We want a mains fan for people in small, hot flats. It should work on a table or on the floor, with three speeds, and the head should tilt by hand so it can blow along the room or up towards the ceiling. Plan on 100,000 a year. Factory cost has to stay under 16 dollars, packed. It runs on 220 V, 60 Hz, plugs into two-pin round sockets (4 mm pins, 19 mm apart) and may draw 100 W at most. I want at least 30 m³ of air a minute on the top speed, and it must be able to run all night in a 40 °C room.

To suit our shelves and cartons, keep it within 750 mm wide and 650 mm tall, with a head no deeper than 160 mm, not counting the cord. Keep it under 5 kg so anyone can carry it. The head should go from level to at least 75 degrees up, moved with one hand and without the feet lifting. It has to stay where it's put, and when new I'd like twice the hold that its weight needs. The fan must stay upright on a 10 degree slope at any tilt.

It has to pass the IEC 60335 household safety rules. There will be children around, so a 9 mm rod must not get through the guard anywhere, and opening the guard must take a tool. A 50 N push on the middle of the front must not reach anything that turns. People will lean on the head, so its mounting must take 100 N, and the cord must survive a 100 N tug.

# The design

**Two forces that fight each other**

The head must be easy to tilt, yet a light fan tips easily. I estimate the whole fan at 4.1 kg, or 40 N. Any push that tilts the head also tries to lift the feet, so the tilt friction has a floor, set by the head's weight, and a ceiling, set by tipping. This decides the layout.

**Hanging the head at its middle**

A central post with a hinge under the rim is the familiar layout. With a 3 kg head facing up, its centre lies about 260 mm from that hinge: 3 × 9.81 × 0.26 = 7.7 N m. Friction that holds this needs about 30 N at the rim to move it, and the fan would fall over first.

I hang the head between two legs instead, on pivots 308 mm above the floor and close to its centre of mass. The motor, 1.33 kg with its centre about 27 mm behind the axis, gives 0.35 N m. With the other parts I estimate 0.58 N m at most.

**How large a fan**

The height limit would allow a 600 mm head. Its top would stand near 650 mm, where about 6 N lifts the feet. A much smaller fan, 350 mm across the blades, must blow at 5.7 m/s to move 30 m³/min, against 3.2 m/s for the size I choose, and puts three times the power into the jet.

I settle on a 520 mm head with a 456 mm impeller. The swept ring between hub and tips is 0.155 m². The blades advance about 0.2 m a turn, so at 1,350 rpm they would move 0.2 × 1,350 × 0.155 = 42 m³/min without slip. That leaves room for losses.

The motor reaches 20 mm into the hollow hub. Wholly behind this hub, it would make the head about 162 mm deep, over the limit. It also brings the heaviest part nearer the pivots.

**Friction that slips before the feet lift**

Clamping knobs would need a second hand, and a ratchet holds only at its steps. Plain friction holds anywhere and costs little. On each side a rubber washer sits between the head and the leg, and a coil spring inside the leg presses the leg's wall against it. Without a spring, the grip would depend on screw torque and fade as the plastic creeps.

The spring has 2 mm wire, a 17 mm mean diameter and three active coils, so about 11 N/mm. Shortened from 22 to 16 mm it gives about 66 N. With a rubber friction of 0.65 at 13 mm radius, both sides hold 2 × 66 × 0.013 × 0.65 = 1.1 N m.

At the rim the head then moves with about 2 N backward and 6.5 N forward. The rubber feet stand 116 mm in front of and behind the pivots, and they lift at about 7 N backward and 9 N forward. Friction may lie anywhere from 0.6 to about 1.75 N m, and rubber varies a good deal, so I aim near the middle of that range.

An acetal bush carries the head through each leg. An M6 screw clamps it to a square nut in the housing, so the screw turns with the head and tilting does not work it loose. Lugs on the housing meet a keel on each leg at level and at 90 degrees.

**A guard that is also the frame**

Welded wire guards would need a separate motor bracket, pivot brackets and coating. One moulded rear housing does all of this: a ribbed bowl, a motor cup, a pod for the switch and two pivot pads. The bowl's ribs stand every 2.5 degrees and leave at most 7.9 mm. Twenty-four spokes, 18 mm deep, carry the motor cup.

The front grille has rings at 10 mm pitch on 36 swept spokes, with gaps up to 7.8 mm. Eight screws hold it, so it opens only with a tool. Two tongues on it close the pockets of the pivot nuts.

**Heat and live parts**

The motor stands in the intake air on thin steel feet. The cup's floor has about 27 cm² of slots and the hub 19 cm² of windows, so air can pass through the motor. A thermal fuse in the windings opens at 130 °C.

The leads run in a ring-shaped room round the motor, under a cover, and on to the pod, which has its own cover. The housing and both covers are flame-retardant polypropylene. No touchable metal connects to live parts, so the cord has two cores and no earth. Its clamp bends the cord over three saddles and pinches it from 6 to 4.5 mm.

**Stand and feet**

A steel-tube frame with cross feet takes about 1.7 m of 25 × 1.5 mm tube, or 1.5 kg before brackets, and needs bending, welding and paint. A hollow polypropylene U, with legs and link in one piece, comes finished from the mould. The feet are separate, which keeps the stand's mould about 150 mm deep from front to back and not 262 mm. One foot shape serves both sides.

**Making 100,000 a year**

This volume pays for injection moulds. Most pieces are polypropylene; the knob is ABS, the cord clamp flame-retardant PA6 and the pivot bush acetal.

- The rear housing opens along the fan axis, with slides for the pivots only. Its ribs are drawn with 0.6 degrees of draft.
- The impeller's five blades do not overlap, so two mould halves can form them.
- The stand is cored from below, with a slide at each pivot.
- The impeller nut is moulded, then drilled and tapped M8. An unscrewing core would save that step.
- Foot pads and friction washers are cut from rubber sheet, and the pivot springs are coiled from steel wire.

Motor, capacitor, switch, cord with plug, grommet, splice, screws, nuts and steel washers are bought.

**Order of assembly**

1. Screw the motor and capacitor into the housing. Fit the grommet, cord and clamp.
2. Fit the switch and knob, connect the leads, and close both covers.
3. Drop in the pivot nuts. Fit the impeller, its nut and the grille, then lay on the friction washers.
4. Screw the feet under the stand and press in their pads.
5. Lower the head between the legs, where hollows in the keels carry it. Fit the steel washers, springs, bushes, screws and caps from outside.

**Check against the brief**

- Size: met. 640 mm wide (limit 750), 569 mm tall at the worst tilt (650), head 142 mm deep (160).
- Mass under 5 kg: 4.1 kg estimated, to be confirmed by weighing.
- Tilt: met, 0 to 90 degrees, where 75 are asked.
- One-handed, feet down: to be tested with real rubber. It works by calculation, but the margin is thin (6.5 N against 9 N forward).
- Stays where it's put: to be tested. The friction is 1.1 N m, against 0.58 N m at most from the head's weight.
- Twice the needed hold: missed. 1.1 / 0.58 = 1.9. A stiffer spring would reach it but moves towards tipping. Before release the pivot springs must be 23 mm long when free, not the 22 mm that the model still has: 2 × 77 × 0.013 × 0.65 = 1.3 N m, or 2.2 times the need. The forward push at the rim then rises to 7.2 N, still under the 9 N that lifts the feet. The head also moves at a light touch, even then only (1.3 − 0.58) / 0.26 = 2.8 N backward. Whether that is firm enough must be asked of the buyer.
- 10 degree slope: met. The centre of mass is at most 14 mm off the middle and no higher than 308 mm, so the fan tips at atan(102 / 308) = 18 degrees.
- 9 mm rod: met unloaded, with 7.9 mm at the widest gap. Not shown for a rod that is pushed: the force that spreads the bowl's ribs or the 2.4 mm rings by 1.1 mm must be worked out and tested before release.
- Guard opened only with a tool: met, by eight screws.
- 50 N on the front: to be tested. The impeller nut is 5.9 mm behind the centre disc.
- 100 N on the head: one leg's wall alone would see 100 / (12.5 × 2.2) = 3.6 N/mm², which is low. The whole load path is to be tested.
- 100 N cord tug: to be tested. The cord leaves through a plain grommet, so its bending as the head tilts needs a test too.
- 100 W and three speeds: the motor is rated 90 W with three speeds; input to be tested with this impeller.
- 30 m³/min: to be tested.
- All night at 40 °C: to be tested. No temperature is known yet, and this is the largest open risk.
- IEC 60335: to be tested.
- Round-pin sockets: met by the bought plug, with 4 mm pins 19 mm apart.
- 16 dollars, packed: not costed. Parts, assembly and packing must be priced before release. Plain friction, the moulded stand, the combined housing and the shared foot serve it.

design.py (build123d, millimetres) builds the pieces and their assembly, and ends with product, the parts list, where each made piece names the folder of its shop programs. Its other words: bodies: what moves as one, the first standing still; joins: how the copies of a body hold; joints: a tree, each at 0 in the pose drawn; holds_by: the pair that keeps a setting, or hand, or load; stops: copies that meet at the end of a range; springs: their two ends; cables: drawn only; order: each copy with the way it comes from, and how far; show: about six seconds of the product at work; yearly: how many are made in a year; spec: the ratings, loads, sizes and flows of such a product. Part 1 of 2:

FILE: design.py
"""Tilting turbo fan for table or floor: 220 V, 90 W, three speeds."""
from functools import cache
from math import cos, radians, sin, sqrt, tan

from build123d import *


WALL, DRAFT = 2.5, 0.6
PIVOT_H, TILT, TILT_MAX = 308, 23.5, 90

# Head: X along the pivots, Y up, Z with the air, origin between the pivots
BAND_R, BAND_BACK, BAND_FRONT, LIP_R, SEAT_Z = 260, 8, 22, 258, 17
RIM_R, RIM_BACK, BACK, FRONT = 252, -7, -82, 56
FLOOR = BACK + WALL
BOWL_AT, BOWL_R = (172, -5), 80
RIBS, RIB_T, RIB_END_R, RING_R, RING_Z = 144, 3.4, 208, 231.5, (-46, -53)
LEDGE_R, RIM_IN_R, RIB_INSIDE = 251, 248, ([243.5, -28], [218, -65], (206, -73.5), (194, FLOOR))
VENT_W, INNER_VENTS, OUTER_VENTS = 5, (20, 14), (41, 20)  # middle radius and length
GRILLE_PITCH, GRILLE_T, RING_DEPTH, SPOKE_T, SPOKE_DEPTH = 10, 2.4, 5, 2.6, 18
BACK_SPOKES, INLET_R, CUP_R, THROUGH_R, LEAD_NOTCH = 24, 181, 93, 55, 7  # the wiring lies between THROUGH_R and CUP_R
SPOKE_TOP = BACK + SPOKE_DEPTH
SHROUD_R, SHROUD_KNEE, NOSE_R, FLANGE_R, FLANGE_T, GROOVE_R = 254.5, 40, 249, 256.2, 2, (5.5, 10.5)
FRONT_SPOKES, FRONT_DEPTH, SPOKE_SWEEP, DISC_R, DISC_FLAT_R, DISC_RISE, MOUTH_R = 36, 16, 30, 53, 36, 2.4, 241
SCREW_R, SCREW_OFF_AXIS, SCREW_SLOT, RIM_SCREW_L = 252, 24, (5.4, 3.8), 9.5
RIM_SCREWS = [quarter + side * SCREW_OFF_AXIS for quarter in range(0, 360, 90) for side in (-1, 1)]

# Switch pod and knob
POD_ANGLE, POD_TOP, POD_HEEL, KNOB_SLOPE, SEAT_R, SEAT_RISE, POD_EDGE = 20, (250, -42), (222, BACK), 55, 21, 0.8, 2.5
KNOB_R, KNOB_H, KNOB_GAP, SCOOP_R, SCOOP_AT = 18.5, 16, 0.8, 15, (19, 21)
FENCE_Y, FENCE_TOP, COVER_R, COVER_SKIRT, COVER_SCREWS = 183, -32, 247, 6, [(-45, 203), (45, 203)]
SWITCH_W, SWITCH_H, SWITCH_PANEL, SWITCH_NUT_H, SPINDLE_TIP, SWITCH_STEPS = 28, 16, 3.9, 5, 14.5, 4
SPINDLE_D, SPINDLE_FLAT, SWITCH_BUSH_D, SWITCH_HOLE = 6, 4.5, 10, 10.3  # 6 mm D spindle in an M10 x 0.75 bush
KNURL_R, KNURL_BITE, KNURL_L = 0.5, 0.1, 6  # ribs in the knob's bore
TAB = (2.8, 0.8, 7)  # IEC 61210 tab
SWITCH_TABS = [(x, -6, -SWITCH_PANEL - SWITCH_H - TAB[2]) for x in (10.5, 3.5, -3.5, -10.5)]  # live, low, medium, high

# Motor and wiring
MOTOR_R, MOTOR_Z, MOTOR_PCD, EAR_ANGLE, EAR_Z, EAR_T, STACK_D, STACK_L = 38, (-58, 3), 96, 52.5, -63, 1.5, 71, 25
SLEEVE_D, SLEEVE_Y, SLEEVE_Z = 6.5, (27, 60), -67.5
SHAFT_D, SHAFT_TIP, PIN_D, PIN_L, PIN_Z = 8, 49.5, 3, 14, 14
BOSS_TOP, CAPACITOR_AT, CAPACITOR_SIZE, CAPACITOR_EAR, CAPACITOR_TABS = -68, (72, 8), (26, 37, 14), 24, (-5, 5)
CORD_D, GROMMET_AT, GROMMET_D, CLAMP_AT, CLAMP_PITCH = 6, (26, -69), 10, (0, -74), 18
CORD_GRIP, CORD_STEP, SADDLE_PITCH = 4.5, 4, 7
CORD_Z = BOSS_TOP - CORD_GRIP / 2 - CORD_STEP
LID_TOP, LID_T, LID_SCREW_R, LID_SCREW_ANGLE = -56, 1.8, 80, 65
SPLICE_AT, SPLICE_D, SPLICE_L, SPLICE_NECK_D, SPLICE_NECK_L = (-73, 27), 8, 16, 5, 7
SMALL_PILOT, LARGE_PILOT = 2.5, 3  # for 3.5 and 4.2 mm thread-forming screws, at the floor of the hole

BLADES, BLADE_SPAN, TIP_R, TIP_CORNER, CAMBER = 5, 64, 228, 32, 0.3
BLADE_Z, BLADE_RISE, BLADE_T = (9, 8), (34, 36), (3, 2)  # middle, depth and thickness, at hub and tip
HUB_R, HUB_BACK, HUB_FRONT, NUT_R, NUT_H, NUT_GRIPS = 52, -12, 33, 17, 17, 8
HUB_VENT_R, HUB_VENT_D, HUB_RIB_ANGLE = 33, 22, 18
HUB_BORE = SHAFT_D + 0.04  # slides closely on the 8 mm shaft, and so runs true

# Pivot, measured along its axis from the middle of the fan
PAD_R, PAD_FACE, PAD_BLEND, LEG_IN, LEG_OUT, CAP_R, CAP_CROWN_R = 25, 260.5, 13, 266, 297.5, 17.5, 200
FRICTION_R, FRICTION_BORE, FRICTION_AT, FRICTION_T, SPIGOT_R, NUT_SEAT = 14.5, 17, 263.1, 3, 9, 257.2
LUG_R, LUG_SPAN, STOP_ANGLE, STOP_FACE, KEEL_L, CRADLE_R = (16.2, 24.7), 30, 45, 261.3, 120, 15.5
BUSH_D, BUSH_FLANGE_R, BUSH_FLANGE_T, BOLT_HOLE, CAP_HOOKS, CAP_SKIRT = 12.4, 16.2, 2.5, 6.6, 6, 2.6
NUT_FLATS, SQUARE_NUT_H, CHEEK_T = 10, 5, 3  # DIN 557 M6 square nut
WASHER_SEAT, WASHER_D, WASHER_BORE, WASHER_T = 268.2, 24, 13, 2.5  # ISO 7089 M12 washer under the spring
SPRING_D, SPRING_WIRE, SPRING_COILS, SPRING_FITTED, SPRING_FREE = 19, 2, 3, 16, 22
SPRING_SEAT = WASHER_SEAT + WASHER_T
FLANGE_AT = SPRING_SEAT + SPRING_FITTED
CAP_UNDER = LEG_OUT - FLANGE_AT - 1.8

# Stand and feet, in the frame of the product
STAND_Z, LINK_TOP, LEG_R, LEG_FLAT, LEG_LEAN, LEG_EDGE = 14, 36, 26, 19, 2.5, 5
LEG_SIDE = [(75.5, 8), (72.5, 42), (60.5, 98), (40, 206)]  # half width, height
LEG_WIDEST = (286, 258)  # where the outer face begins to round, at the pivot and at the root
LEG_FULLNESS, LEG_CONTOURS = 2.7, 12  # the outer face is a superellipse in section
LEG_ROOT_OUT = LEG_OUT + (PIVOT_H - STAND_Z) * tan(radians(LEG_LEAN))
THROAT_R, THROAT_LEAN, LINK_RIBS = 80, 4, (-110, 0, 110)
FOOT_Y, FOOT_L, FOOT_W, FOOT_END_W, FOOT_CORNER = 252, 262, 136, 74, 22
FOOT_H, FOOT_END_H, FOOT_CROWN_R, FOOT_RIDGE_Y, FOOT_EDGE = 32, 24, 220, -15, 5
SOLE_Z, RUBBER_D, RUBBER_T, RUBBER_X = 1, 16, 4, 116
FOOT_SCREW_X, FOOT_SCREW_Y, WELL_TOP = 45, 202, 22

UP = (Align.CENTER, Align.CENTER, Align.MIN)
HEAD = Plane((0, 0, PIVOT_H), x_dir=(0, 1, 0), z_dir=(cos(radians(TILT)), 0, sin(radians(TILT)))).location
KNOB = Pos(0, (POD_TOP[0] + POD_HEEL[0]) / 2, (POD_TOP[1] + POD_HEEL[1]) / 2) * Rot(KNOB_SLOPE - 180, 0, 0) * Rot(0, 0, 180) * Pos(0, 0, SEAT_RISE)
PIVOTS = [Rot(0, side * 90, 0) for side in (-1, 1)]
FEET = [Rot(0, 0, turn) * Pos(0, FOOT_Y, 0) for turn in (180, 0)]
WELLS = [(x * FOOT_SCREW_X, FOOT_SCREW_Y - FOOT_Y) for x in (-1, 1)]
PLUG = Pos(10, FOOT_Y + 95, 7)
CLAMP_SCREWS = [(CLAMP_AT[0], CLAMP_AT[1] + side * CLAMP_PITCH / 2) for side in (-1, 1)]
CAPACITOR_SCREW = (CAPACITOR_AT[0], CAPACITOR_AT[1] - CAPACITOR_EAR)


def polar(r, angle):
    return r * cos(radians(angle)), r * sin(radians(angle))


def slope(height, angle=DRAFT):
    return height * tan(radians(angle))


MOTOR_SCREWS = [polar(MOTOR_PCD / 2, EAR_ANGLE + quarter) for quarter in range(0, 360, 90)]
LID_SCREWS = [polar(LID_SCREW_R, LID_SCREW_ANGLE + third) for third in range(0, 360, 120)]
SPOKES = [(k + 0.5) * 360 / BACK_SPOKES for k in range(BACK_SPOKES)]


def turned(*corners):
    """A solid of revolution about Z through (r, z) corners; a corner in a list is the middle of an arc."""
    with BuildPart() as body:
        with BuildSketch(Plane.XZ):
            with BuildLine():
                for before, corner, after in zip(corners[-1:] + corners, corners, corners[1:] + corners[:1]):
                    if isinstance(corner, list):
                        ThreePointArc(before, tuple(corner), after)
                    elif not isinstance(after, list):
                        Line(corner, after)
            make_face()
        revolve(axis=Axis.Z)
    return body.part


def post(r, z0, z1, draft=DRAFT):
    """A round post of radius r at its tip z1, thicker toward its root z0."""
    return turned((0, z0), (r + slope(abs(z1 - z0), draft), z0), (r, z1), (0, z1))


def drafted(outline, z0, z1, draft=DRAFT):
    """An outline at the root z0, drawn to the tip z1 with draft."""
    with BuildPart() as body:
        extrude(outline, abs(z1 - z0), dir=(0, 0, 1), taper=draft)
        if z1 < z0:
            mirror(about=Plane.XY, mode=Mode.REPLACE)
    return Pos(0, 0, z0) * body.part


def rib(length, width, z0, z1):
    """A straight rib along X, of that size at its tip z1, thicker toward its root z0."""
    grow = 2 * slope(abs(z1 - z0))
    with BuildSketch() as root:
        Rectangle(length + grow, width + grow)
    return drafted(root.sketch, z0, z1)


def sector(angle, side, inner, z0, z1, draft=DRAFT):
    """A slice about +Y from y = inner outward, whose flanks stand side off the radii at +-angle at its root z0."""
    flank = [(slope(y, angle) + side / cos(radians(angle)), y) for y in (inner, BAND_R + 10)]
    with BuildSketch() as root:
        Polygon(*flank, *[(-x, y) for x, y in reversed(flank)], align=None)
    return drafted(root.sketch, z0, z1, draft)


def hoop(r, width, z0, z1):
    """A ring rib, of that width at its root z0 and thinner at its tip z1."""
    tip = width / 2 - slope(abs(z1 - z0))
    return turned((r - width / 2, z0), (r + width / 2, z0), (r + tip, z1), (r - tip, z1))


def pivot_pad(r, face, top, draft):
    """The U-shaped pad round one pivot, open toward the front."""
    with BuildPart() as pad:
        with BuildSketch(Plane((face, 0, 0), x_dir=(0, 1, 0), z_dir=(1, 0, -slope(1, draft)))):
            Circle(r)
            split(bisect_by=Plane.XZ)
            Polygon((r, 0), (r + slope(top, 1), top), (-r - slope(top, 1), top), (-r, 0), align=None)
        extrude(amount=22, dir=(-1, 0, 0))
    return pad.part


@cache
def bowl_room():
    """The inside of the rear housing: band, bowl, pod and pivot pads."""
    top, web, ring_in = BAND_FRONT + 1, BAND_BACK + WALL, RING_R - WALL
    with BuildPart() as room:
        add(turned((0, top), (LIP_R, top), (LIP_R - 0.2, web), (LEDGE_R + WALL + 0.1, web), (LEDGE_R + WALL - 0.1, SEAT_Z), (LEDGE_R + 0.2, SEAT_Z), (LEDGE_R, BAND_BACK),
                   (RIM_IN_R, RIM_BACK - 1), RIB_INSIDE[0], (RING_R + WALL, RING_Z[0]), (ring_in, RING_Z[0]), (ring_in - 0.2, RING_Z[1] - 2), *RIB_INSIDE[1:], (0, FLOOR)))
        add(sector(POD_ANGLE, 0.6, FENCE_Y - 0.5, BACK, FENCE_TOP), mode=Mode.SUBTRACT)
        add(turned((0, 0), (RIM_IN_R, 0), (POD_TOP[0] - WALL, POD_TOP[1] + 0.7), (POD_HEEL[0] - 1.3, FLOOR), (0, FLOOR)) & sector(POD_ANGLE, -1.4, FENCE_Y + 1.5, 1, BACK))
        with PolarLocations(0, 2):
            add(pivot_pad(PAD_R - WALL, PAD_FACE - 3, top, DRAFT))
    return room.part


def rear_core():
    """The bowl's room less the ribs and bosses that stand in it."""
    gusset = Pos((INLET_R + RIB_END_R) / 2, 0) * rib(RIB_END_R - INLET_R - 2, 2, BACK, SPOKE_TOP + 1) & turned(
        (0, BACK), (RIB_END_R, BACK), (RIB_END_R, SPOKE_TOP - 10), (INLET_R, SPOKE_TOP), (0, SPOKE_TOP))
    with BuildPart() as core:
        add(bowl_room())
        # Blank of the back grille, gussets from its spokes to the bowl, and the inner wall of the wiring room, with notches for the leads
        add(hoop((CUP_R + INLET_R) / 2, INLET_R - CUP_R + 2 * WALL, BACK, SPOKE_TOP), mode=Mode.SUBTRACT)
        add([Rot(0, 0, angle) * gusset for angle in SPOKES if abs(angle - 90) > POD_ANGLE], mode=Mode.SUBTRACT)
        add(hoop(THROUGH_R + WALL / 2, WALL, BACK, SPOKE_TOP), mode=Mode.SUBTRACT)
        with Locations((0, THROUGH_R), (0, CUP_R), (0, FENCE_Y)):
            add(rib(LEAD_NOTCH, 12, FENCE_TOP + 1, BACK + RING_DEPTH + 0.5))
        # Screw bosses, three saddles that step the cord, and the ribs that keep the switch from turning
        with Locations(*MOTOR_SCREWS):
            add(post(4.2, BACK, EAR_Z), mode=Mode.SUBTRACT)
        with PolarLocations((MOTOR_PCD / 2 + CUP_R - 1) / 2, 4, start_angle=EAR_ANGLE):  # a spoke runs on to each motor boss
            add(rib(CUP_R - 1 - MOTOR_PCD / 2, SPOKE_T, BACK, SPOKE_TOP), mode=Mode.SUBTRACT)
        with Locations(*COVER_SCREWS, *LID_SCREWS, *CLAMP_SCREWS, CAPACITOR_SCREW):
            add(post(3.6, BACK, BOSS_TOP), mode=Mode.SUBTRACT)
        with Locations(SPLICE_AT):  # socket of the neutral's splice
            add(post(SPLICE_D / 2, BACK, FLOOR + SPLICE_NECK_L) - post(SPLICE_NECK_D / 2 - 0.04, FLOOR, BOSS_TOP, 0), mode=Mode.SUBTRACT)
        for x, step in ((-SADDLE_PITCH, 0), (0, CORD_STEP), (SADDLE_PITCH, 0)):
            with Locations(Pos(*CLAMP_AT) * Pos(x, 0) * Rot(0, 0, 90)):
                add(rib(CLAMP_PITCH, 2, BACK, CORD_Z + step - CORD_GRIP / 2), mode=Mode.SUBTRACT)
        with Locations(*[Pos(side * (SWITCH_W / 2 + 1.4), KNOB.position.Y) * Rot(0, 0, 90) for side in (-1, 1)]):
            add(rib(SWITCH_W + 4, 1.6, BACK, KNOB.position.Z + 8), mode=Mode.SUBTRACT)
        with Locations(KNOB):
            add(turned((0, -SWITCH_PANEL), (10, -SWITCH_PANEL), (14, -2.4), (0, -2.4)), mode=Mode.SUBTRACT)
        with Locations(*[polar(SCREW_R, angle) for angle in RIM_SCREWS]):
            add(post(3.6, RIM_BACK, SEAT_Z), mode=Mode.SUBTRACT)
        # Close pockets for the square nuts: cheeks, floor, seat, and a slotted back wall that props the cheeks against the pad's sides
        with PolarLocations(NUT_SEAT, 2):
            with Locations((-SQUARE_NUT_H / 2, 0)):
                with GridLocations(0, NUT_FLATS + CHEEK_T + 0.6, 1, 2):
                    add(rib(SQUARE_NUT_H + 3, CHEEK_T, -PAD_R, SEAT_Z), mode=Mode.SUBTRACT)
                add(rib(SQUARE_NUT_H + 3, 2, -PAD_R, -NUT_FLATS / 2 - 0.1), mode=Mode.SUBTRACT)
            with Locations((1, 0, -PAD_R)):
                Box(2, NUT_FLATS + 2, PAD_R + 0.6 * NUT_FLATS, align=UP, mode=Mode.SUBTRACT)
            with Locations((-SQUARE_NUT_H - 1.5, 0)), GridLocations(0, PAD_R + BOLT_HOLE / 2, 1, 2):
                add(rib(2, PAD_R - BOLT_HOLE / 2 - 0.4, -PAD_R, SEAT_Z), mode=Mode.SUBTRACT)
    return core.part


def bowl_windows():
    """The openings between the ribs, which step round the middle ring and end at the pivot pads; three ribs on each side are webbed into a spoke."""
    below, pitch, under = BACK - 2, 360 / RIBS, BOWL_R - 2
    window = sector(pitch / 2, slope(RIM_BACK - below) - RIB_T / 2, RIB_END_R - 10, below, RIM_BACK) & turned(
        (BAND_R, 0), (RING_R + 0.6, 0), (RING_R, RING_Z[1]), (RIB_END_R + 0.4, RING_Z[1]), (RIB_END_R, below - 1), (BAND_R, below - 1))
    groove = window - Pos(0, 0, BOWL_AT[1]) * turned((0, 0), (BOWL_AT[0] + under, 0), [BOWL_AT[0] + 0.6 * under, -0.8 * under], (BOWL_AT[0], -under), (0, -under))
    gaps = [(k + 0.5) * pitch for k in range(RIBS)]
    pads = [Rot(0, 0, turn) * pivot_pad(PAD_R, PAD_FACE, BAND_FRONT, 0) for turn in (0, 180)]
    windows = [Rot(0, 0, angle) * (groove if abs(angle % 180 - 90) < pitch else window) for angle in gaps if POD_ANGLE < angle < 360 - POD_ANGLE]
    return [opening - pads if abs(opening.center().Y) < PAD_R + 5 else opening for opening in windows]


def back_windows():
    """The openings between the rings and spokes of the back; the slices toward pod and pivots keep their floor"""
    top, below = SPOKE_TOP + 1, BACK - 1
    with BuildPart() as window:
        add(sector(180 / BACK_SPOKES, 0.15 - SPOKE_T / 2, CUP_R - 10, top, below))
        add(hoop((CUP_R + INLET_R) / 2, INLET_R - CUP_R + 0.3, top, below), mode=Mode.INTERSECT)
        add([hoop(r, GRILLE_T, below - 1, BACK + RING_DEPTH) for r in range(CUP_R + 9, INLET_R, GRILLE_PITCH)], mode=Mode.SUBTRACT)
    blind = window.part.split(Plane.XY.offset(FLOOR))
    return [Rot(0, 0, angle) * (blind if angle in (0, 90, 270) else window.part) for angle in range(0, 360, 360 // BACK_SPOKES)]


def pivot_face():
    """Friction ring, bush socket and the two stop lugs on one pivot pad"""
    with BuildPart() as face:
        with BuildSketch(Plane.XY.offset(PAD_FACE)):
            for start in (-STOP_ANGLE, 180 + STOP_ANGLE - TILT_MAX - LUG_SPAN):
                Polygon((0, 0), polar(2 * PAD_R, start), polar(2 * PAD_R, start + LUG_SPAN), align=None)
            Circle(LUG_R[1], mode=Mode.INTERSECT)
            Circle(LUG_R[0], mode=Mode.SUBTRACT)
            split(bisect_by=Plane.YZ.offset(BAND_FRONT - 0.5), keep=Keep.BOTTOM)
        extrude(amount=LEG_IN - 0.6 - PAD_FACE, taper=DRAFT)
        add(hoop(CRADLE_R - 2.25, 3.5, PAD_FACE, FRICTION_AT))
        add(hoop((SPIGOT_R + BUSH_D / 2) / 2, SPIGOT_R - BUSH_D / 2 - 0.2, PAD_FACE, LEG_IN - 1))
    return PIVOTS[0] * face.part


def switch_pod():
    with BuildPart() as pod:
        add(turned((0, RIM_BACK), (RIM_R - 0.8, RIM_BACK), POD_TOP, POD_HEEL, (0, BACK)) & sector(POD_ANGLE, 1, FENCE_Y, RIM_BACK, BACK - 1))
        fillet([e for e in pod.edges() if (e @ 0.5).Y > RIB_END_R and (e @ 0.5).Z < RIM_BACK - 1], POD_EDGE)
    return pod.part


def switch_hole():
    """The slanted hole for the switch's bush; its straight sides let it be moulded without a slide"""
    with BuildPart() as hole:
        with BuildSketch(Plane.XY.offset(-SWITCH_PANEL - 0.2)):
            RectangleRounded(SWITCH_HOLE, SWITCH_HOLE, 1.5)
        extrude(amount=SWITCH_PANEL + 0.4)
    return KNOB * hole.part

@cache
def make_rear_housing():
    bowl = lambda z: (BOWL_AT[0] + sqrt(BOWL_R ** 2 - (z - BOWL_AT[1]) ** 2), z)
    with BuildSketch() as blend:  # the band runs smoothly into each pivot pad
        Polygon(polar(BAND_R - 1, -PAD_BLEND), (PAD_FACE - 0.1, -PAD_R), (PAD_FACE - 0.1, PAD_R), polar(BAND_R - 1, PAD_BLEND), align=None)
    with BuildPart() as housing:
        add(turned((0, BAND_FRONT), (BAND_R, BAND_FRONT), (BAND_R - 0.3, BAND_BACK), (RIM_R + 1.5, BAND_BACK), bowl(RIM_BACK), list(bowl(RING_Z[1])), bowl(BACK), (0, BACK)))
        fillet(housing.edges().filter_by(GeomType.CIRCLE).sort_by(SortBy.RADIUS)[-2], 1.2)
        add(switch_pod())
        with Locations(KNOB):
            add(turned((0, 0), (SEAT_R, 0), (SEAT_R + 3.8, -2.1), (0, -2.1)))
        with PolarLocations(0, 2):
            add([pivot_pad(PAD_R, PAD_FACE, BAND_FRONT, 0), drafted(blend.sketch, BAND_FRONT, BAND_BACK)])
        add(rear_core(), mode=Mode.SUBTRACT)
        # Blind holes that enclose the points of the rim screws, and the grooves behind their bosses
        with Locations(*[Rot(0, 0, angle) * Pos(SCREW_R, 0) for angle in RIM_SCREWS]):
            add(Pos(0.7, 0) * post(2.6, RIM_BACK - 1, BAND_BACK - 1), mode=Mode.SUBTRACT)
            add(post(SMALL_PILOT / 2, SEAT_Z + 1, SEAT_Z + FLANGE_T - RIM_SCREW_L - 0.7), mode=Mode.SUBTRACT)
        add([pivot_face(), pivot_face().mirror(Plane.YZ)])
        with Locations(*PIVOTS):
            add(post(BOLT_HOLE / 2, PAD_FACE + 1, NUT_SEAT - 0.5, 0), mode=Mode.SUBTRACT)
        # Pilot holes, vents behind the motor, holes for cord and switch
        with Locations(*MOTOR_SCREWS):
            add(post(LARGE_PILOT / 2, EAR_Z, FLOOR - 0.7), mode=Mode.SUBTRACT)
        with Locations(*COVER_SCREWS, *LID_SCREWS, *CLAMP_SCREWS, CAPACITOR_SCREW):
            add(post(SMALL_PILOT / 2, BOSS_TOP, FLOOR - 0.7), mode=Mode.SUBTRACT)
        with BuildSketch(Plane.XY.offset(BACK)):
            with PolarLocations(INNER_VENTS[0], BACK_SPOKES // 2):
                SlotOverall(INNER_VENTS[1], VENT_W)
            with Locations(*[Rot(0, 0, angle) * Pos(OUTER_VENTS[0], 0) for angle in SPOKES if angle % 90 != EAR_ANGLE]):
                SlotOverall(OUTER_VENTS[1], VENT_W)
            with Locations(GROMMET_AT):
                Circle(GROMMET_D / 2)
        extrude(amount=WALL, mode=Mode.SUBTRACT)
        with Locations(KNOB):
            with PolarLocations(SEAT_R - 1, SWITCH_STEPS):
                Box(3, 1, 0.5, mode=Mode.SUBTRACT)  # ticks for off and the three speeds
        add(switch_hole(), mode=Mode.SUBTRACT)
        add(bowl_windows() + back_windows(), mode=Mode.SUBTRACT)
    return housing.part


def front_lattice():
    """Rings and swept spokes round the centre disc"""
    deep, rim = FRONT - FRONT_DEPTH, SHROUD_R - 3
    with BuildSketch() as plan:
        with BuildLine():
            offset(ThreePointArc(polar(DISC_R - 5, -SPOKE_SWEEP), polar((DISC_R + MOUTH_R) / 2, -0.6 * SPOKE_SWEEP), polar(BAND_R, 2)), SPOKE_T / 2)
        make_face()
    spoke = drafted(plan.sketch, FRONT + 2, deep - 2)
    with BuildPart() as window:
        add(hoop((DISC_R + SHROUD_R) / 2, SHROUD_R - DISC_R, deep - 1, FRONT + 1))
        add([spoke, Rot(0, 0, 360 / FRONT_SPOKES) * spoke], mode=Mode.SUBTRACT)
        add(window.solids().sort_by(SortBy.VOLUME)[0], mode=Mode.REPLACE)
        add([hoop(r, GRILLE_T, FRONT + 2, FRONT - RING_DEPTH) for r in range(DISC_R + 9, MOUTH_R - 5, GRILLE_PITCH)], mode=Mode.SUBTRACT)
    with BuildPart() as lattice:
        add(turned((0, FRONT + DISC_RISE), (DISC_FLAT_R, FRONT + DISC_RISE), (DISC_R - 1, FRONT), (MOUTH_R + 1, FRONT), (NOSE_R - 1.5, FRONT - 2), (rim, deep),
                   (DISC_R - WALL + 0.3, deep), (DISC_R - WALL, FRONT - WALL), (DISC_FLAT_R, FRONT + DISC_RISE - WALL), (0, FRONT + DISC_RISE - WALL)))
        with PolarLocations(0, FRONT_SPOKES, start_angle=1):
            add(window.part, mode=Mode.SUBTRACT)
    return lattice.part


@cache
def make_front_grille():
    flange_top, screws = SEAT_Z + FLANGE_T, [polar(SCREW_R, angle) for angle in RIM_SCREWS]
    with BuildSketch() as tongue:
        Rectangle(3.2, NUT_FLATS + 0.1)
    with BuildPart() as room:
        add(turned((0, SEAT_Z - 1), (SHROUD_R - WALL + 0.1, SEAT_Z - 1), (SHROUD_R - WALL - 1.2, SHROUD_KNEE), (NOSE_R - 1.7, FRONT - WALL), (MOUTH_R, FRONT - WALL), (MOUTH_R - 0.1, FRONT + 1), (0, FRONT + 1)))
        with Locations(*screws):
            add(turned((0, SEAT_Z - 2), (GROOVE_R[0] + 1.6, SEAT_Z - 2), (GROOVE_R[1] + WALL, FRONT + 2), (0, FRONT + 2)), mode=Mode.SUBTRACT)
    with BuildPart() as grille:
        add(turned((0, SEAT_Z), (FLANGE_R, SEAT_Z), (FLANGE_R - 0.05, flange_top), (SHROUD_R, flange_top), (SHROUD_R - 1.3, SHROUD_KNEE), (NOSE_R, FRONT), (0, FRONT)))
        fillet(grille.edges().filter_by(GeomType.CIRCLE).sort_by(Axis.Z)[-2], 70)
        fillet(grille.edges().sort_by(Axis.Z)[-1], 3)
        add(room.part, mode=Mode.SUBTRACT)
        with Locations(*screws):
            add(turned((0, flange_top), (GROOVE_R[0], flange_top), (GROOVE_R[1], FRONT + 1), (0, FRONT + 1)), mode=Mode.SUBTRACT)
        # Radial slots take up the difference in shrinkage from the housing
        with BuildSketch(Plane.XY.offset(SEAT_Z)):
            with Locations(*[Rot(0, 0, angle) * Pos(SCREW_R, 0) for angle in RIM_SCREWS]):
                SlotOverall(*SCREW_SLOT)
        extrude(amount=FLANGE_T, mode=Mode.SUBTRACT)
        # Two tongues enter the nut pockets: they key the grille and shut the nuts in
        with PolarLocations(FLANGE_R - 1.8, 2):
            add(drafted(tongue.sketch, SEAT_Z, NUT_FLATS / 2 + 0.4, 3))
        add(front_lattice())
    return grille.part


def blade_section(share, angle, skin):
    """A radial section at that share of the blade's chord: through the blade's skin, or through all that lies behind its middle."""
    along = lambda pair, r: pair[0] + (pair[1] - pair[0]) * (r - HUB_R) / (TIP_R - HUB_R)
    middle = lambda r: along(BLADE_Z, r) + along(BLADE_RISE, r) * (0.5 - share - CAMBER * share * (1 - share))
    radii = (HUB_R - 15, TIP_R + 50)
    front = [(*polar(r, angle), middle(r) + skin * along(BLADE_T, r) / 2) for r in radii]
    back = [(*polar(r, angle), middle(r) - along(BLADE_T, r) / 2 if skin else -60) for r in radii]
    return Wire.make_polygon(front + back[::-1])


@cache
def behind_blades():
    """All that lies behind the blades and the ramps between them."""
    blade = Solid.make_loft([blade_section(k / 6, BLADE_SPAN * k / 6, False) for k in range(7)])
    ramp = Solid.make_loft([blade_section(1, BLADE_SPAN, False), blade_section(0, 360 / BLADES, False)], ruled=True)
    with BuildPart() as behind:
        with PolarLocations(0, BLADES):
            add([blade, ramp])
    return behind.part


@cache
def make_impeller():
    waist = (HUB_R + TIP_R) / 2
    with BuildPart() as blade:
        with BuildSketch(Plane.XY.offset(-40)) as plan:
            with BuildLine():
                trailing = ThreePointArc(polar(HUB_R - 1.5, 5), polar(waist, 2), polar(TIP_R, 6))
                tip = RadiusArc(trailing @ 1, polar(TIP_R, BLADE_SPAN - 0.5), -TIP_R)
                leading = ThreePointArc(tip @ 1, polar(waist, BLADE_SPAN - 6), polar(HUB_R - 1.5, BLADE_SPAN - 4))
                RadiusArc(leading @ 1, trailing @ 0, HUB_R - 1.5)
            make_face()
            fillet(plan.vertices().sort_by_distance((0, 0))[-2:], TIP_CORNER)
        extrude(amount=100)
        add(Solid.make_loft([blade_section(k / 6, BLADE_SPAN * k / 6, True) for k in range(7)]), mode=Mode.INTERSECT)
    with BuildPart() as impeller:
        add(post(HUB_R - 0.5, HUB_BACK, HUB_FRONT))
        fillet(impeller.edges().sort_by(Axis.Z)[-1], 4)
        add(post(HUB_R + 0.1, HUB_FRONT, HUB_BACK) & behind_blades())  # behind the blades the hub's draft is reversed
        with PolarLocations(0, BLADES):
            add(blade.part)
        add(post(HUB_R - WALL - 0.5, HUB_BACK - 1, HUB_FRONT - 3), mode=Mode.SUBTRACT)
        add(post(7, HUB_FRONT - 1, PIN_Z - PIN_D))
        # The hub's ribs stir the air in front of the motor, and its windows let that air through
        with PolarLocations(HUB_R / 2 + 2, BLADES, start_angle=HUB_RIB_ANGLE):
            add(rib(HUB_R - 8, 1.6, HUB_FRONT - 1, PIN_Z + 3))
        with PolarLocations(HUB_VENT_R, BLADES, start_angle=HUB_RIB_ANGLE + 180 / BLADES):
            add(post(HUB_VENT_D / 2, HUB_FRONT - 4, HUB_FRONT, 0), mode=Mode.SUBTRACT)
        add(post(HUB_BORE / 2, HUB_BACK, HUB_FRONT, 0), mode=Mode.SUBTRACT)
        with BuildSketch(Plane.YZ):  # seat of the shaft's 3 mm cross pin
            with Locations((0, PIN_Z - PIN_D)):
                SlotOverall(3 * PIN_D, PIN_D + 0.2, rotation=90)
        extrude(amount=PIN_L / 2 + 2, both=True, mode=Mode.SUBTRACT)
    return impeller.part


def make_impeller_nut(bore=SHAFT_D, draft=0):
    """A ribbed hand nut with a right-hand M8 thread, which each start of the motor tends to tighten"""
    with BuildPart() as nut:
        add(post(NUT_R - 0.5, 1, NUT_H, 2))
        fillet(nut.edges().sort_by(Axis.Z)[-1], 3)
        with PolarLocations(NUT_R, NUT_GRIPS):
            add(post(1.5, 1, NUT_H - 3.5))
        add(post(NUT_R - 2.5, 0, NUT_H - 2, 2), mode=Mode.SUBTRACT)
        add(post(6.5, NUT_H - 1, 0))
        add(post(bore / 2, 0, NUT_H, draft), mode=Mode.SUBTRACT)
    return nut.part


def screw_wells(cover, top, places):
    """A cover with wells that reach down to its screw bosses."""
    with BuildPart() as body:
        add(cover)
        with Locations(*places):
            add(post(6, top - 1, BOSS_TOP, 1))
            add(post(4, top + 1, BOSS_TOP + 2, 1), mode=Mode.SUBTRACT)
            add(post(2, top, BOSS_TOP - 1, 0), mode=Mode.SUBTRACT)
    return body.part


def make_switch_cover():
    """Closes the pod from inside; a tab shuts the notch above the leads"""
    top, edge = FENCE_TOP + 2, FENCE_TOP - COVER_SKIRT
    with BuildPart() as cover:
        add(sector(POD_ANGLE, -2.1, FENCE_Y + 2.2, edge, top, 1) & post(COVER_R, edge, top))
        add(sector(POD_ANGLE, -4.1, FENCE_Y + 4.2, edge - 1, FENCE_TOP, 1) & post(COVER_R - 2, edge - 1, FENCE_TOP), mode=Mode.SUBTRACT)
        with Locations((0, FENCE_Y + 3.2)):
            add(rib(2 * LEAD_NOTCH, 1.3, edge, SPOKE_TOP))
    return screw_wells(cover.part, top, COVER_SCREWS)


def lid_body(wall):
    """The ring and tongue of the wiring cover as a solid, made smaller all round by wall."""
    flank = [(slope(y, 180 / BACK_SPOKES) + SPOKE_T / 2 - wall, y) for y in (THROUGH_R, FENCE_Y - 0.8 - wall)]
    with BuildSketch() as tongue:
        Polygon(*flank, *[(-x, y) for x, y in reversed(flank)], align=None)
    with BuildPart() as body:
        add([post(CUP_R - 0.1 - wall, SPOKE_TOP - wall, LID_TOP - wall, 1), drafted(tongue.sketch, SPOKE_TOP - wall, LID_TOP - wall, 1)])
        add(post(THROUGH_R + 0.3 + wall, LID_TOP, SPOKE_TOP - wall, 1), mode=Mode.SUBTRACT)
    return body.part


def make_wiring_cover():
    """Shuts in the cord's end, the splice and the capacitor; its tongue roofs the leads on their way to the pod"""
    return screw_wells(lid_body(0) - lid_body(LID_T), LID_TOP, LID_SCREWS)


def knob_body(wall):
    r, h = KNOB_R - wall, KNOB_H - wall
    with BuildPart() as body:
        add(turned((0, -wall), (r, -wall), (r - 0.4, 6), [r - 2.6, h - 4.2], (r - 8, h - 0.7), [(r - 6) / 2, h - 0.2], (2, h), (0, h)))
        with Locations(*[(side * SCOOP_AT[0], 0, SCOOP_AT[1]) for side in (-1, 1)]):
            Sphere(SCOOP_R + wall, rotation=(90, 0, 90), mode=Mode.SUBTRACT)
    return body.part


def spindle_end(d, z0, z1, draft=0):
    """The flatted end of the switch spindle, d across at its tip z1."""
    with BuildSketch() as section:
        Circle(d / 2 + slope(z1 - z0, draft))
        with Locations((0, SPINDLE_FLAT - SPINDLE_D + d / 2 + slope(z1 - z0, draft))):
            Rectangle(2 * d, d, align=(Align.CENTER, Align.MIN), mode=Mode.SUBTRACT)
    return drafted(section.sketch, z0, z1, draft)


def make_knob():
    floor, stand_off = SPINDLE_TIP - KNOB_GAP, KNURL_R - KNURL_BITE
    with BuildPart() as knob:
        add(knob_body(0))
        with Locations((0, KNOB_R - 6)):
            add(rib(1.4, 4, KNOB_H - 5, KNOB_H - 1.2))  # pointer
        add(knob_body(2) - post(4.6, KNOB_H, SWITCH_NUT_H + 1), mode=Mode.SUBTRACT)
        # Bore for the 6 mm D spindle: its flat drives, and five crush ribs grip
        add(spindle_end(SPINDLE_D + 0.1, SWITCH_NUT_H, floor, DRAFT), mode=Mode.SUBTRACT)
        with Locations(*[polar(SPINDLE_D / 2 + stand_off, -angle) for angle in range(0, 181, 60)], (0, SPINDLE_FLAT - SPINDLE_D / 2 + stand_off)):
            add(post(KNURL_R, floor, floor - KNURL_L))
    return knob.part


def make_cord_clamp():
    """Two ridges step the cord over the middle saddle, and it is pinched on all three"""
    with BuildPart() as clamp:
        with BuildSketch():
            RectangleRounded(2 * SADDLE_PITCH + 4, CLAMP_PITCH + 9, 4)
        extrude(amount=WALL, taper=1)
        with GridLocations(2 * SADDLE_PITCH, 0, 2, 1):
            add(rib(2, 2 * CORD_D + 2, 0, -CORD_STEP))
        with GridLocations(0, CLAMP_PITCH, 1, 2):
            Hole(2)
    return clamp.part


def leg_rounding():
    """Round a leg's outer face from its widest line: the share of its depth reached, and of its width lost."""
    rays = [polar(1, 90 * k / LEG_CONTOURS) for k in range(LEG_CONTOURS + 1)]
    sizes = [(x ** LEG_FULLNESS + y ** LEG_FULLNESS) ** (1 / LEG_FULLNESS) for x, y in rays]
    return [(y / size, 1 - x / size) for (x, y), size in zip(rays, sizes)]


def leg_outline(depth, narrow, wall):
    """One contour of a leg's rounded outer face."""
    y_top, y_root = (widest + depth * (face - wall - widest) for widest, face in zip(LEG_WIDEST, (LEG_OUT, LEG_ROOT_OUT)))
    half = lambda w: w - wall - narrow * (w - wall - LEG_FLAT)
    lean = 6.5 * (1 - narrow)
    with BuildLine() as outline:
        x, z = polar(half(LEG_R), lean)
        for side in (-1, 1):
            Spline(*[(side * half(w), h - PIVOT_H) for w, h in LEG_SIDE], (side * x, z), tangents=[(-side * slope(1, lean / 4), 1), (-side * slope(1, lean), 1)])
        ThreePointArc((x, z), (0, half(LEG_R)), (-x, z))
        Line(*[(side * half(LEG_SIDE[0][0]), LEG_SIDE[0][1] - PIVOT_H) for side in (-1, 1)])
    return Plane((0, y_top, PIVOT_H), x_dir=(1, 0, 0), z_dir=(0, STAND_Z - PIVOT_H, y_top - y_root)) * outline.wire()


@cache
def stand_body(wall):
    """The U of legs and link as a solid, made smaller all round by wall."""
    contours = [leg_outline(depth, narrow, wall) for depth, narrow in leg_rounding()]
    cheek, knee = Solid.make_loft(contours), PIVOT_H - PAD_R
    with BuildPart() as throat:
        with BuildSketch(Plane.YZ) as gap:
            y = LEG_IN + wall - slope(PAD_R)
            side = [(y - slope(knee - LINK_TOP + wall, THROAT_LEAN), LINK_TOP - wall), (y, knee), (y + slope(80), knee + 80)]
            Polygon(*side, *[(-y, z) for y, z in reversed(side)], align=None)
            fillet(gap.vertices().group_by(Axis.Y)[1], 150)
            fillet(gap.vertices().group_by(Axis.Y)[0], THROAT_R + wall)
        extrude(amount=FOOT_L, both=True)
    with BuildPart() as body:
        extrude(Face(contours[0]), LEG_OUT, dir=(0, -1, 0))
        split(bisect_by=Plane.XZ, keep=Keep.BOTTOM)
        add(throat.part, mode=Mode.SUBTRACT)
        fillet([e for e in body.edges(Select.LAST) if throat.part.distance_to(e @ 0.5) < 0.01 and (abs((e @ 0.5).X) > 1 or (e @ 0.5).Z > PIVOT_H)], LEG_EDGE - wall)
        add(cheek)
        mirror(about=Plane.XZ)
    return body.part


def stop_keels(wall):
    """The keel inside each leg, made smaller all round by wall: its hollow cradles the head until the bush is in, and its shoulders stop the lugs"""
    x, z = polar(LUG_R[1] + 0.8, -STOP_ANGLE)
    with BuildPart() as keels:
        with BuildSketch(Plane((0, STOP_FACE + wall, PIVOT_H), x_dir=(1, 0, 0), z_dir=(0, -1, slope(1)))):
            Polygon((0, 0), (-x, z), (-x - slope(KEEL_L), -KEEL_L), (x + slope(KEEL_L), -KEEL_L), (x, z), align=None)
            Circle(CRADLE_R, mode=Mode.SUBTRACT)
            offset(amount=-wall, kind=Kind.INTERSECTION)
        extrude(amount=8, dir=(0, 1, 0))
        mirror(about=Plane.XZ)
    return keels.part


@cache
def make_stand():
    screws = [(x * FOOT_SCREW_X, y * FOOT_SCREW_Y) for x in (-1, 1) for y in (-1, 1)]
    with BuildPart() as room:
        add([stand_body(WALL), stop_keels(WALL)])
        # Ribs and screw bosses under the link
        with Locations(*[(0, y) for y in LINK_RIBS]):
            add(rib(2 * LEG_SIDE[0][0], 1.5, LINK_TOP, STAND_Z + 1), mode=Mode.SUBTRACT)
        with Locations(*[Pos(x * FOOT_SCREW_X, 0) * Rot(0, 0, 90) for x in (-1, 1)]):
            add(rib(2 * FOOT_SCREW_Y - 20, 1.5, LINK_TOP + 15, STAND_Z + 1), mode=Mode.SUBTRACT)
        with Locations(*screws):
            add(post(4.2, LINK_TOP + 15, WELL_TOP), mode=Mode.SUBTRACT)
    with BuildPart() as stand:
        add([stand_body(0), stop_keels(0)])
        add(room.part, mode=Mode.SUBTRACT)
        split(bisect_by=Plane.XY.offset(STAND_Z))
        with Locations(*screws):
            add(post(LARGE_PILOT / 2, WELL_TOP, LINK_TOP + 2), mode=Mode.SUBTRACT)
        with Locations(*[HEAD * pivot for pivot in PIVOTS]):
            add(pivot_bore(LEG_OUT + 5), mode=Mode.SUBTRACT)
    return stand.part


def pivot_bore(end):
    """The way through a leg: bearing of the bush, seat of the washer, and an opening that the cap never bears on."""
    bearing, seat, cap = BUSH_D / 2 + 0.25, WASHER_D / 2 + 0.3, CAP_R + 0.9
    return turned((0, LEG_IN - 2), (bearing, LEG_IN - 2), (bearing, WASHER_SEAT), (seat, WASHER_SEAT), (seat + 0.3, FLANGE_AT), (cap - 0.1, FLANGE_AT), (cap + slope(end - LEG_OUT), end), (0, end))

@cache
def foot_body(wall):
    """The crowned foot as a solid, made smaller all round by wall."""
    ridge, drop = FOOT_CROWN_R - wall, 4 * (FOOT_H - FOOT_END_H)
    x, y, end = FOOT_L / 2 - wall, FOOT_W / 2 - wall, FOOT_END_W / 2 - wall
    with BuildPart() as body:
        with BuildSketch(Plane.XY.offset(SOLE_Z - wall)) as plan:
            with BuildLine():
                for side in (-1, 1):
                    ThreePointArc((-x + 2, side * end), (0, side * y), (x - 2, side * end))
                    ThreePointArc((side * (x - 2), -end), (side * x, 0), (side * (x - 2), end))
            make_face()
            fillet(plan.vertices(), FOOT_CORNER - wall)
        extrude(amount=FOOT_H + 5, taper=3)
        crown = turned((0, -FOOT_L), (ridge - drop, -FOOT_L), [ridge, 0], (ridge - drop, FOOT_L), (0, FOOT_L))
        add(Pos(0, FOOT_RIDGE_Y, FOOT_H - FOOT_CROWN_R) * Rot(0, 90, 0) * crown, mode=Mode.INTERSECT)
        fillet(body.faces().sort_by(Axis.Z)[-1].edges(), FOOT_EDGE - wall)
    return body.part


def leg_pocket(wall):
    """The seat of the stand in a foot, made larger all round by wall."""
    half = LEG_SIDE[0][0] + 0.3 + wall
    widest, face = LEG_WIDEST[1] - FOOT_Y, LEG_ROOT_OUT - FOOT_Y
    flank = [(half - narrow * (LEG_SIDE[0][0] - LEG_FLAT), widest + depth * (face - widest) + wall * depth) for depth, narrow in leg_rounding()[:7]]
    with BuildPart() as pocket:
        for z, more in ((STAND_Z - wall, 0), (FOOT_H + 2, 0.3)):
            with BuildSketch(Plane.XY.offset(z)):
                with BuildLine():
                    curve = Spline(*[(x + more, y) for x, y in flank])
                    Polyline(curve @ 1, ((curve @ 1).X, FOOT_W), (0, FOOT_W), (0, -FOOT_W), (half + more, -FOOT_W), curve @ 0)
                make_face()
        loft(ruled=True)
        mirror(about=Plane.YZ)
    return pocket.part


@cache
def make_foot():
    pads = [(x * RUBBER_X, 0) for x in (-1, 1)]
    with BuildPart() as room:
        add(foot_body(WALL))
        add(leg_pocket(WALL), mode=Mode.SUBTRACT)
        # Ribs, and rings for the rubber pads
        add(rib(FOOT_L, 1.5, FOOT_H, RUBBER_T), mode=Mode.SUBTRACT)
        with Locations(*[Pos(x, 0) * Rot(0, 0, 90) for x in (-RUBBER_X, 0, RUBBER_X)]):
            add(rib(FOOT_W, 1.5, FOOT_H, RUBBER_T), mode=Mode.SUBTRACT)
        with Locations(*pads):
            add(hoop(RUBBER_D / 2 + 0.3, 2.1, FOOT_H, SOLE_Z), mode=Mode.SUBTRACT)
    with BuildPart() as foot:
        add(foot_body(0))
        add([leg_pocket(0), room.part], mode=Mode.SUBTRACT)
        # Screw wells
        with Locations(*WELLS):
            add(post(7, STAND_Z - 1, WELL_TOP, 1))
            add(post(4.7, SOLE_Z, WELL_TOP - WALL, 1), mode=Mode.SUBTRACT)
            add(post(2.3, SOLE_Z, WELL_TOP, 0), mode=Mode.SUBTRACT)
    return foot.part


def washer(outer, inner, height):
    with BuildPart() as ring:
        with BuildSketch():
            Circle(outer / 2)
            if inner:
                Circle(inner / 2, mode=Mode.SUBTRACT)
        extrude(amount=height)
    return ring.part


def make_foot_pad():
    return washer(RUBBER_D, 0, RUBBER_T)


def make_friction_washer():
    """Stretched over its spigot, and squeezed between the friction ring and the leg"""
    return washer(2 * FRICTION_R, FRICTION_BORE, FRICTION_T)


def make_pivot_spring():
    return washer(SPRING_D, SPRING_D - 2 * SPRING_WIRE, SPRING_FITTED)


def make_pivot_bush():
    tip = PAD_FACE - FLANGE_AT
    with BuildPart() as bush:
        add(post(BUSH_FLANGE_R, 0, BUSH_FLANGE_T, 0))
        chamfer(bush.edges().sort_by(Axis.Z)[-1], 0.8)
        add(post(BUSH_D / 2, 0, tip))
        chamfer(bush.edges().sort_by(Axis.Z)[0], 0.7)  # leads into the socket
        add(post(BOLT_HOLE / 2, BUSH_FLANGE_T, tip), mode=Mode.SUBTRACT)
    return bush.part


def cap_blank(top):
    return post(CAP_R - slope(top + CAP_SKIRT), -CAP_SKIRT, top)


def make_pivot_cap():
    face, bore, barb = LEG_OUT - FLANGE_AT, BUSH_FLANGE_R + 0.1, 0.55
    with BuildPart() as cap:
        add(cap_blank(face + 2))
        with Locations((0, 0, face + 0.8 - CAP_CROWN_R)):
            Sphere(CAP_CROWN_R, rotation=(90, 90, 0), mode=Mode.INTERSECT)
        fillet(cap.faces().filter_by(GeomType.SPHERE)[0].edges(), 0.6)
        # The skirt snaps over the bush's flange and a ring bears on it; the barbs let go at 45 degrees, and a blade prises in any slit
        add(turned((0, -CAP_SKIRT), (bore + 0.15, -CAP_SKIRT), (bore - barb, -barb - 0.4), (bore - barb, -barb), (bore, 0), (bore - 0.1, CAP_UNDER), (0, CAP_UNDER)),
            mode=Mode.SUBTRACT)
        add(hoop(9.5, 1.4, face - 1, BUSH_FLANGE_T))
        with PolarLocations(bore, CAP_HOOKS):
            add(rib(6, 9, -CAP_SKIRT - 1, CAP_UNDER), mode=Mode.SUBTRACT)
    return cap.part


# Bought parts
def make_motor():
    """Vented at both ends, on four thin steel feet that keep its heat from the bosses; six leads leave in one sleeve."""
    back, front = MOTOR_Z
    stack = [(back + front + side * STACK_L) / 2 for side in (-1, 1)]
    leg, toe, root = MOTOR_R + 1, MOTOR_PCD / 2 + 5, stack[0] - 1
    with BuildPart() as foot:
        with BuildSketch(Plane.XZ):
            Polygon((leg - 2, root), (leg - 2, root - EAR_T), (leg, root - EAR_T), (leg, EAR_Z), (toe, EAR_Z), (toe, EAR_Z + EAR_T), (leg + EAR_T, EAR_Z + EAR_T), (leg + EAR_T, root), align=None)
        extrude(amount=6, both=True)
        with Locations((MOTOR_PCD / 2, 0, EAR_Z)):
            Hole(2.3)
    with BuildPart() as motor:
        add(turned((0, back - 3), (11, back - 3), (13, back), (MOTOR_R - 6, back), (MOTOR_R, back + 6), (MOTOR_R, stack[0]), (STACK_D / 2, stack[0]),
                   (STACK_D / 2, stack[1]), (MOTOR_R, stack[1]), (MOTOR_R, front - 6), (MOTOR_R - 6, front), (13, front), (11, front + 5), (0, front + 5)))
        with PolarLocations(0, 4, start_angle=EAR_ANGLE):
            add(foot.part)
        with Locations((0, 0, back), (0, 0, front)), PolarLocations(23, 10):
            Box(13, 6, 5, mode=Mode.SUBTRACT)
        with Locations((0, SLEEVE_Y[0])):
            add(post(SLEEVE_D / 2 + 0.5, back + 3, SLEEVE_Z - SLEEVE_D / 2 - 0.5, 0))
        with Locations((0, SLEEVE_Y[0], SLEEVE_Z)):
            add(Rot(-90, 0, 0) * post(SLEEVE_D / 2, 0, SLEEVE_Y[1] - SLEEVE_Y[0], 0))
        add(post(SHAFT_D / 2 + 0.02, PIN_Z, back, 0), mode=Mode.SUBTRACT)
    return motor.part


def make_motor_shaft():
    with BuildPart() as shaft:
        add(post(SHAFT_D / 2, MOTOR_Z[0], SHAFT_TIP, 0))
        with Locations((0, 0, PIN_Z)):
            Cylinder(PIN_D / 2, PIN_L, rotation=(0, 90, 0))
    return shaft.part


def make_capacitor():
    with BuildPart() as capacitor:
        Box(*CAPACITOR_SIZE, align=UP)
        fillet(capacitor.edges().filter_by(Axis.Z), 2)
        with BuildSketch(Plane.XY.offset(BOSS_TOP - FLOOR)):
            with Locations((0, 4 - CAPACITOR_EAR)):
                SlotCenterToCenter(8, 10, rotation=90)
            with Locations((0, -CAPACITOR_EAR)):
                Circle(2, mode=Mode.SUBTRACT)
        extrude(amount=2)
        with Locations(*[(x, CAPACITOR_SIZE[1] / 2, CAPACITOR_SIZE[2] / 2) for x in CAPACITOR_TABS]):
            Box(*TAB, rotation=(-90, 0, 0), align=UP)
    return capacitor.part


def make_splice():
    r, neck = SPLICE_D / 2, SPLICE_NECK_D / 2
    return turned((0, 0), (neck - 0.5, 0), (neck, 0.5), (neck, SPLICE_NECK_L), (r, SPLICE_NECK_L + 2), (r, SPLICE_L), (r - 0.8, SPLICE_L), (r - 0.8, SPLICE_L - 3), (0, SPLICE_L - 3))


def make_switch():
    with BuildPart() as switch:
        with Locations((0, 0, -SWITCH_PANEL - SWITCH_H)):
            Box(SWITCH_W, SWITCH_W, SWITCH_H, align=UP)
        add(post(SWITCH_BUSH_D / 2, -SWITCH_PANEL, SWITCH_NUT_H + 0.5, 0))
        with Locations(*SWITCH_TABS):
            Box(*TAB, align=UP)
        add(post(SPINDLE_D / 2 + 0.02, SPINDLE_TIP, -SWITCH_H, 0), mode=Mode.SUBTRACT)
    return switch.part


def make_switch_spindle():
    with BuildPart() as spindle:
        add([post(SPINDLE_D / 2, -SWITCH_H, SWITCH_NUT_H + 1, 0), spindle_end(SPINDLE_D, SWITCH_NUT_H + 1, SPINDLE_TIP)])
    return spindle.part


def make_grommet():
    bore, neck, lip = CORD_D / 2, GROMMET_D / 2, GROMMET_D / 2 + 1.5
    return turned((bore, -1.5), (lip, -1.5), (lip, 0), (neck, 0), (neck, WALL), (lip, WALL), (neck, WALL + 1.5), (bore, WALL + 1.5))


def make_plug():
    with BuildPart() as plug:
        for x, width, height in ((0, 35, 14), (-18, 35, 14), (-42, 11, 10)):
            with BuildSketch(Plane.YZ.offset(x)):
                RectangleRounded(width, height, 4)
        loft(ruled=True)
        with BuildSketch(Plane.YZ):
            with GridLocations(19, 0, 2, 1):  # EN 50075: 4 mm pins at 19 mm centres
                Circle(2)
        extrude(amount=19)
    return plug.part


def screw(d, length, head_d, head_h, point):
    """A pan head screw with a cross recess."""
    r = head_d / 2
    with BuildPart() as body:
        add(turned((0, -length), (d / 2 - min(point, 0.4 * d), -length), (d / 2, point - length), (d / 2, 0), (r, 0), (r, head_h / 2), [r * 0.87, head_h * 0.8], (r * 0.63, head_h), (0, head_h)))
        with Locations((0, 0, head_h)), PolarLocations(0, 2, angular_range=180):
            Box(r, d / 5, head_h, mode=Mode.SUBTRACT)
    return body.part


def nut(d, flats, height, sides=6):
    with BuildPart() as body:
        with BuildSketch():
            RegularPolygon(flats / 2, sides, major_radius=False, rotation=45 * (sides == 4))
        extrude(amount=height)
        Hole(d / 2)
    return body.part


if __name__ == "__main__":
    on_pivots = lambda z, piece: [HEAD * pivot * Pos(0, 0, z) * piece for pivot in PIVOTS]
    rim_screw, small_screw, large_screw = screw(3.5, RIM_SCREW_L, 6.6, 2.9, 2.8), screw(3.5, 13, 6.6, 2.9, 2.8), screw(4.2, 16, 8, 3.5, 3.4)
    foot_pad = make_foot_pad()
    assembly = Compound(children=[
        Location() * make_stand(),  # Stand-1
        *[foot * make_foot() for foot in FEET],  # Foot
        *[foot * Pos(x * RUBBER_X, 0) * foot_pad for foot in FEET for x in (-1, 1)],  # Foot pad
        *[foot * Pos(*at, WELL_TOP - WALL) * Rot(180, 0, 0) * large_screw for foot in FEET for at in WELLS],  # Foot screw
        HEAD * make_rear_housing(),  # Rear housing-1
        HEAD * make_front_grille(),  # Front grille-1
        *[HEAD * Pos(*polar(SCREW_R, angle), SEAT_Z + FLANGE_T) * rim_screw for angle in RIM_SCREWS],  # Rim screw
        HEAD * make_motor(),  # Motor-1
        HEAD * make_motor_shaft(),  # Motor shaft-1
        *[HEAD * Pos(*at, EAR_Z + EAR_T) * large_screw for at in MOTOR_SCREWS],  # Motor screw
        HEAD * make_impeller(),  # Impeller-1
        HEAD * Pos(0, 0, HUB_FRONT) * make_impeller_nut(),  # Impeller nut-1
        HEAD * Pos(*CAPACITOR_AT, FLOOR) * make_capacitor(),  # Capacitor-1
        HEAD * Pos(*CAPACITOR_SCREW, BOSS_TOP + 2) * small_screw,  # Capacitor screw-1
        HEAD * Pos(*GROMMET_AT, BACK) * make_grommet(),  # Grommet-1
        HEAD * Pos(*CLAMP_AT, BOSS_TOP) * make_cord_clamp(),  # Cord clamp-1
        *[HEAD * Pos(*at, BOSS_TOP + WALL) * small_screw for at in CLAMP_SCREWS],  # Clamp screw
        HEAD * Pos(*SPLICE_AT, FLOOR) * make_splice(),  # Splice-1
        HEAD * make_wiring_cover(),  # Wiring cover-1
        HEAD * KNOB * make_switch(),  # Switch-1
        HEAD * KNOB * make_switch_spindle(),  # Switch spindle-1
        HEAD * KNOB * nut(SWITCH_BUSH_D, 16, SWITCH_NUT_H),  # Switch nut-1
        HEAD * KNOB * Pos(0, 0, KNOB_GAP) * make_knob(),  # Knob-1
        HEAD * make_switch_cover(),  # Switch cover-1
        *[HEAD * Pos(*at, BOSS_TOP + 2) * small_screw for at in COVER_SCREWS + LID_SCREWS],  # Cover screw
        *on_pivots(NUT_SEAT, Rot(180, 0, 0) * nut(6, NUT_FLATS, SQUARE_NUT_H, 4)),  # Pivot nut
        *on_pivots(FRICTION_AT, make_friction_washer()),  # Friction washer
        *on_pivots(WASHER_SEAT, washer(WASHER_D, WASHER_BORE, WASHER_T)),  # Pivot washer
        *on_pivots(SPRING_SEAT, make_pivot_spring()),  # Pivot spring
        *on_pivots(FLANGE_AT, make_pivot_bush()),  # Pivot bush
        *on_pivots(FLANGE_AT + BUSH_FLANGE_T, screw(6, 45, 12, 4.6, 0.6)),  # Pivot screw
        *on_pivots(FLANGE_AT, make_pivot_cap()),  # Pivot cap
        PLUG * make_plug(),  # Plug-1
    ])


def spot(point, place=HEAD):
    return list((place * Pos(*point)).position)


def way(direction, place=HEAD):
    return list(Vector(spot(direction, place)) - place.position)


def copies(name, count):
    return [f"{name}-{k + 1}" for k in range(count)]


def put(names, direction, travel):
    return {"put": names, "from": direction, "travel": travel}


def lead(colour, *stations):
    """An insulated core inside the head, through (point, direction) stations."""
    return {"d": 1.8, "finish": f"{colour} plastic", "through": [["head", spot(point), way(direction)] for point, direction in stations]}


def to_switch(tab, x, z):
    """The stations of a lead along the top slice and through the pod's notch to a tab of the switch."""
    end = spot(SWITCH_TABS[tab], KNOB)
    return [((x, CUP_R, z), (0, 1, 0)), ((x, FENCE_Y + 4, z), (0, 1, 0)), ((end[0], end[1] - 12, end[2] - 4), (0, 0.5, 1)), (end, way((0, 0, 1), KNOB))]
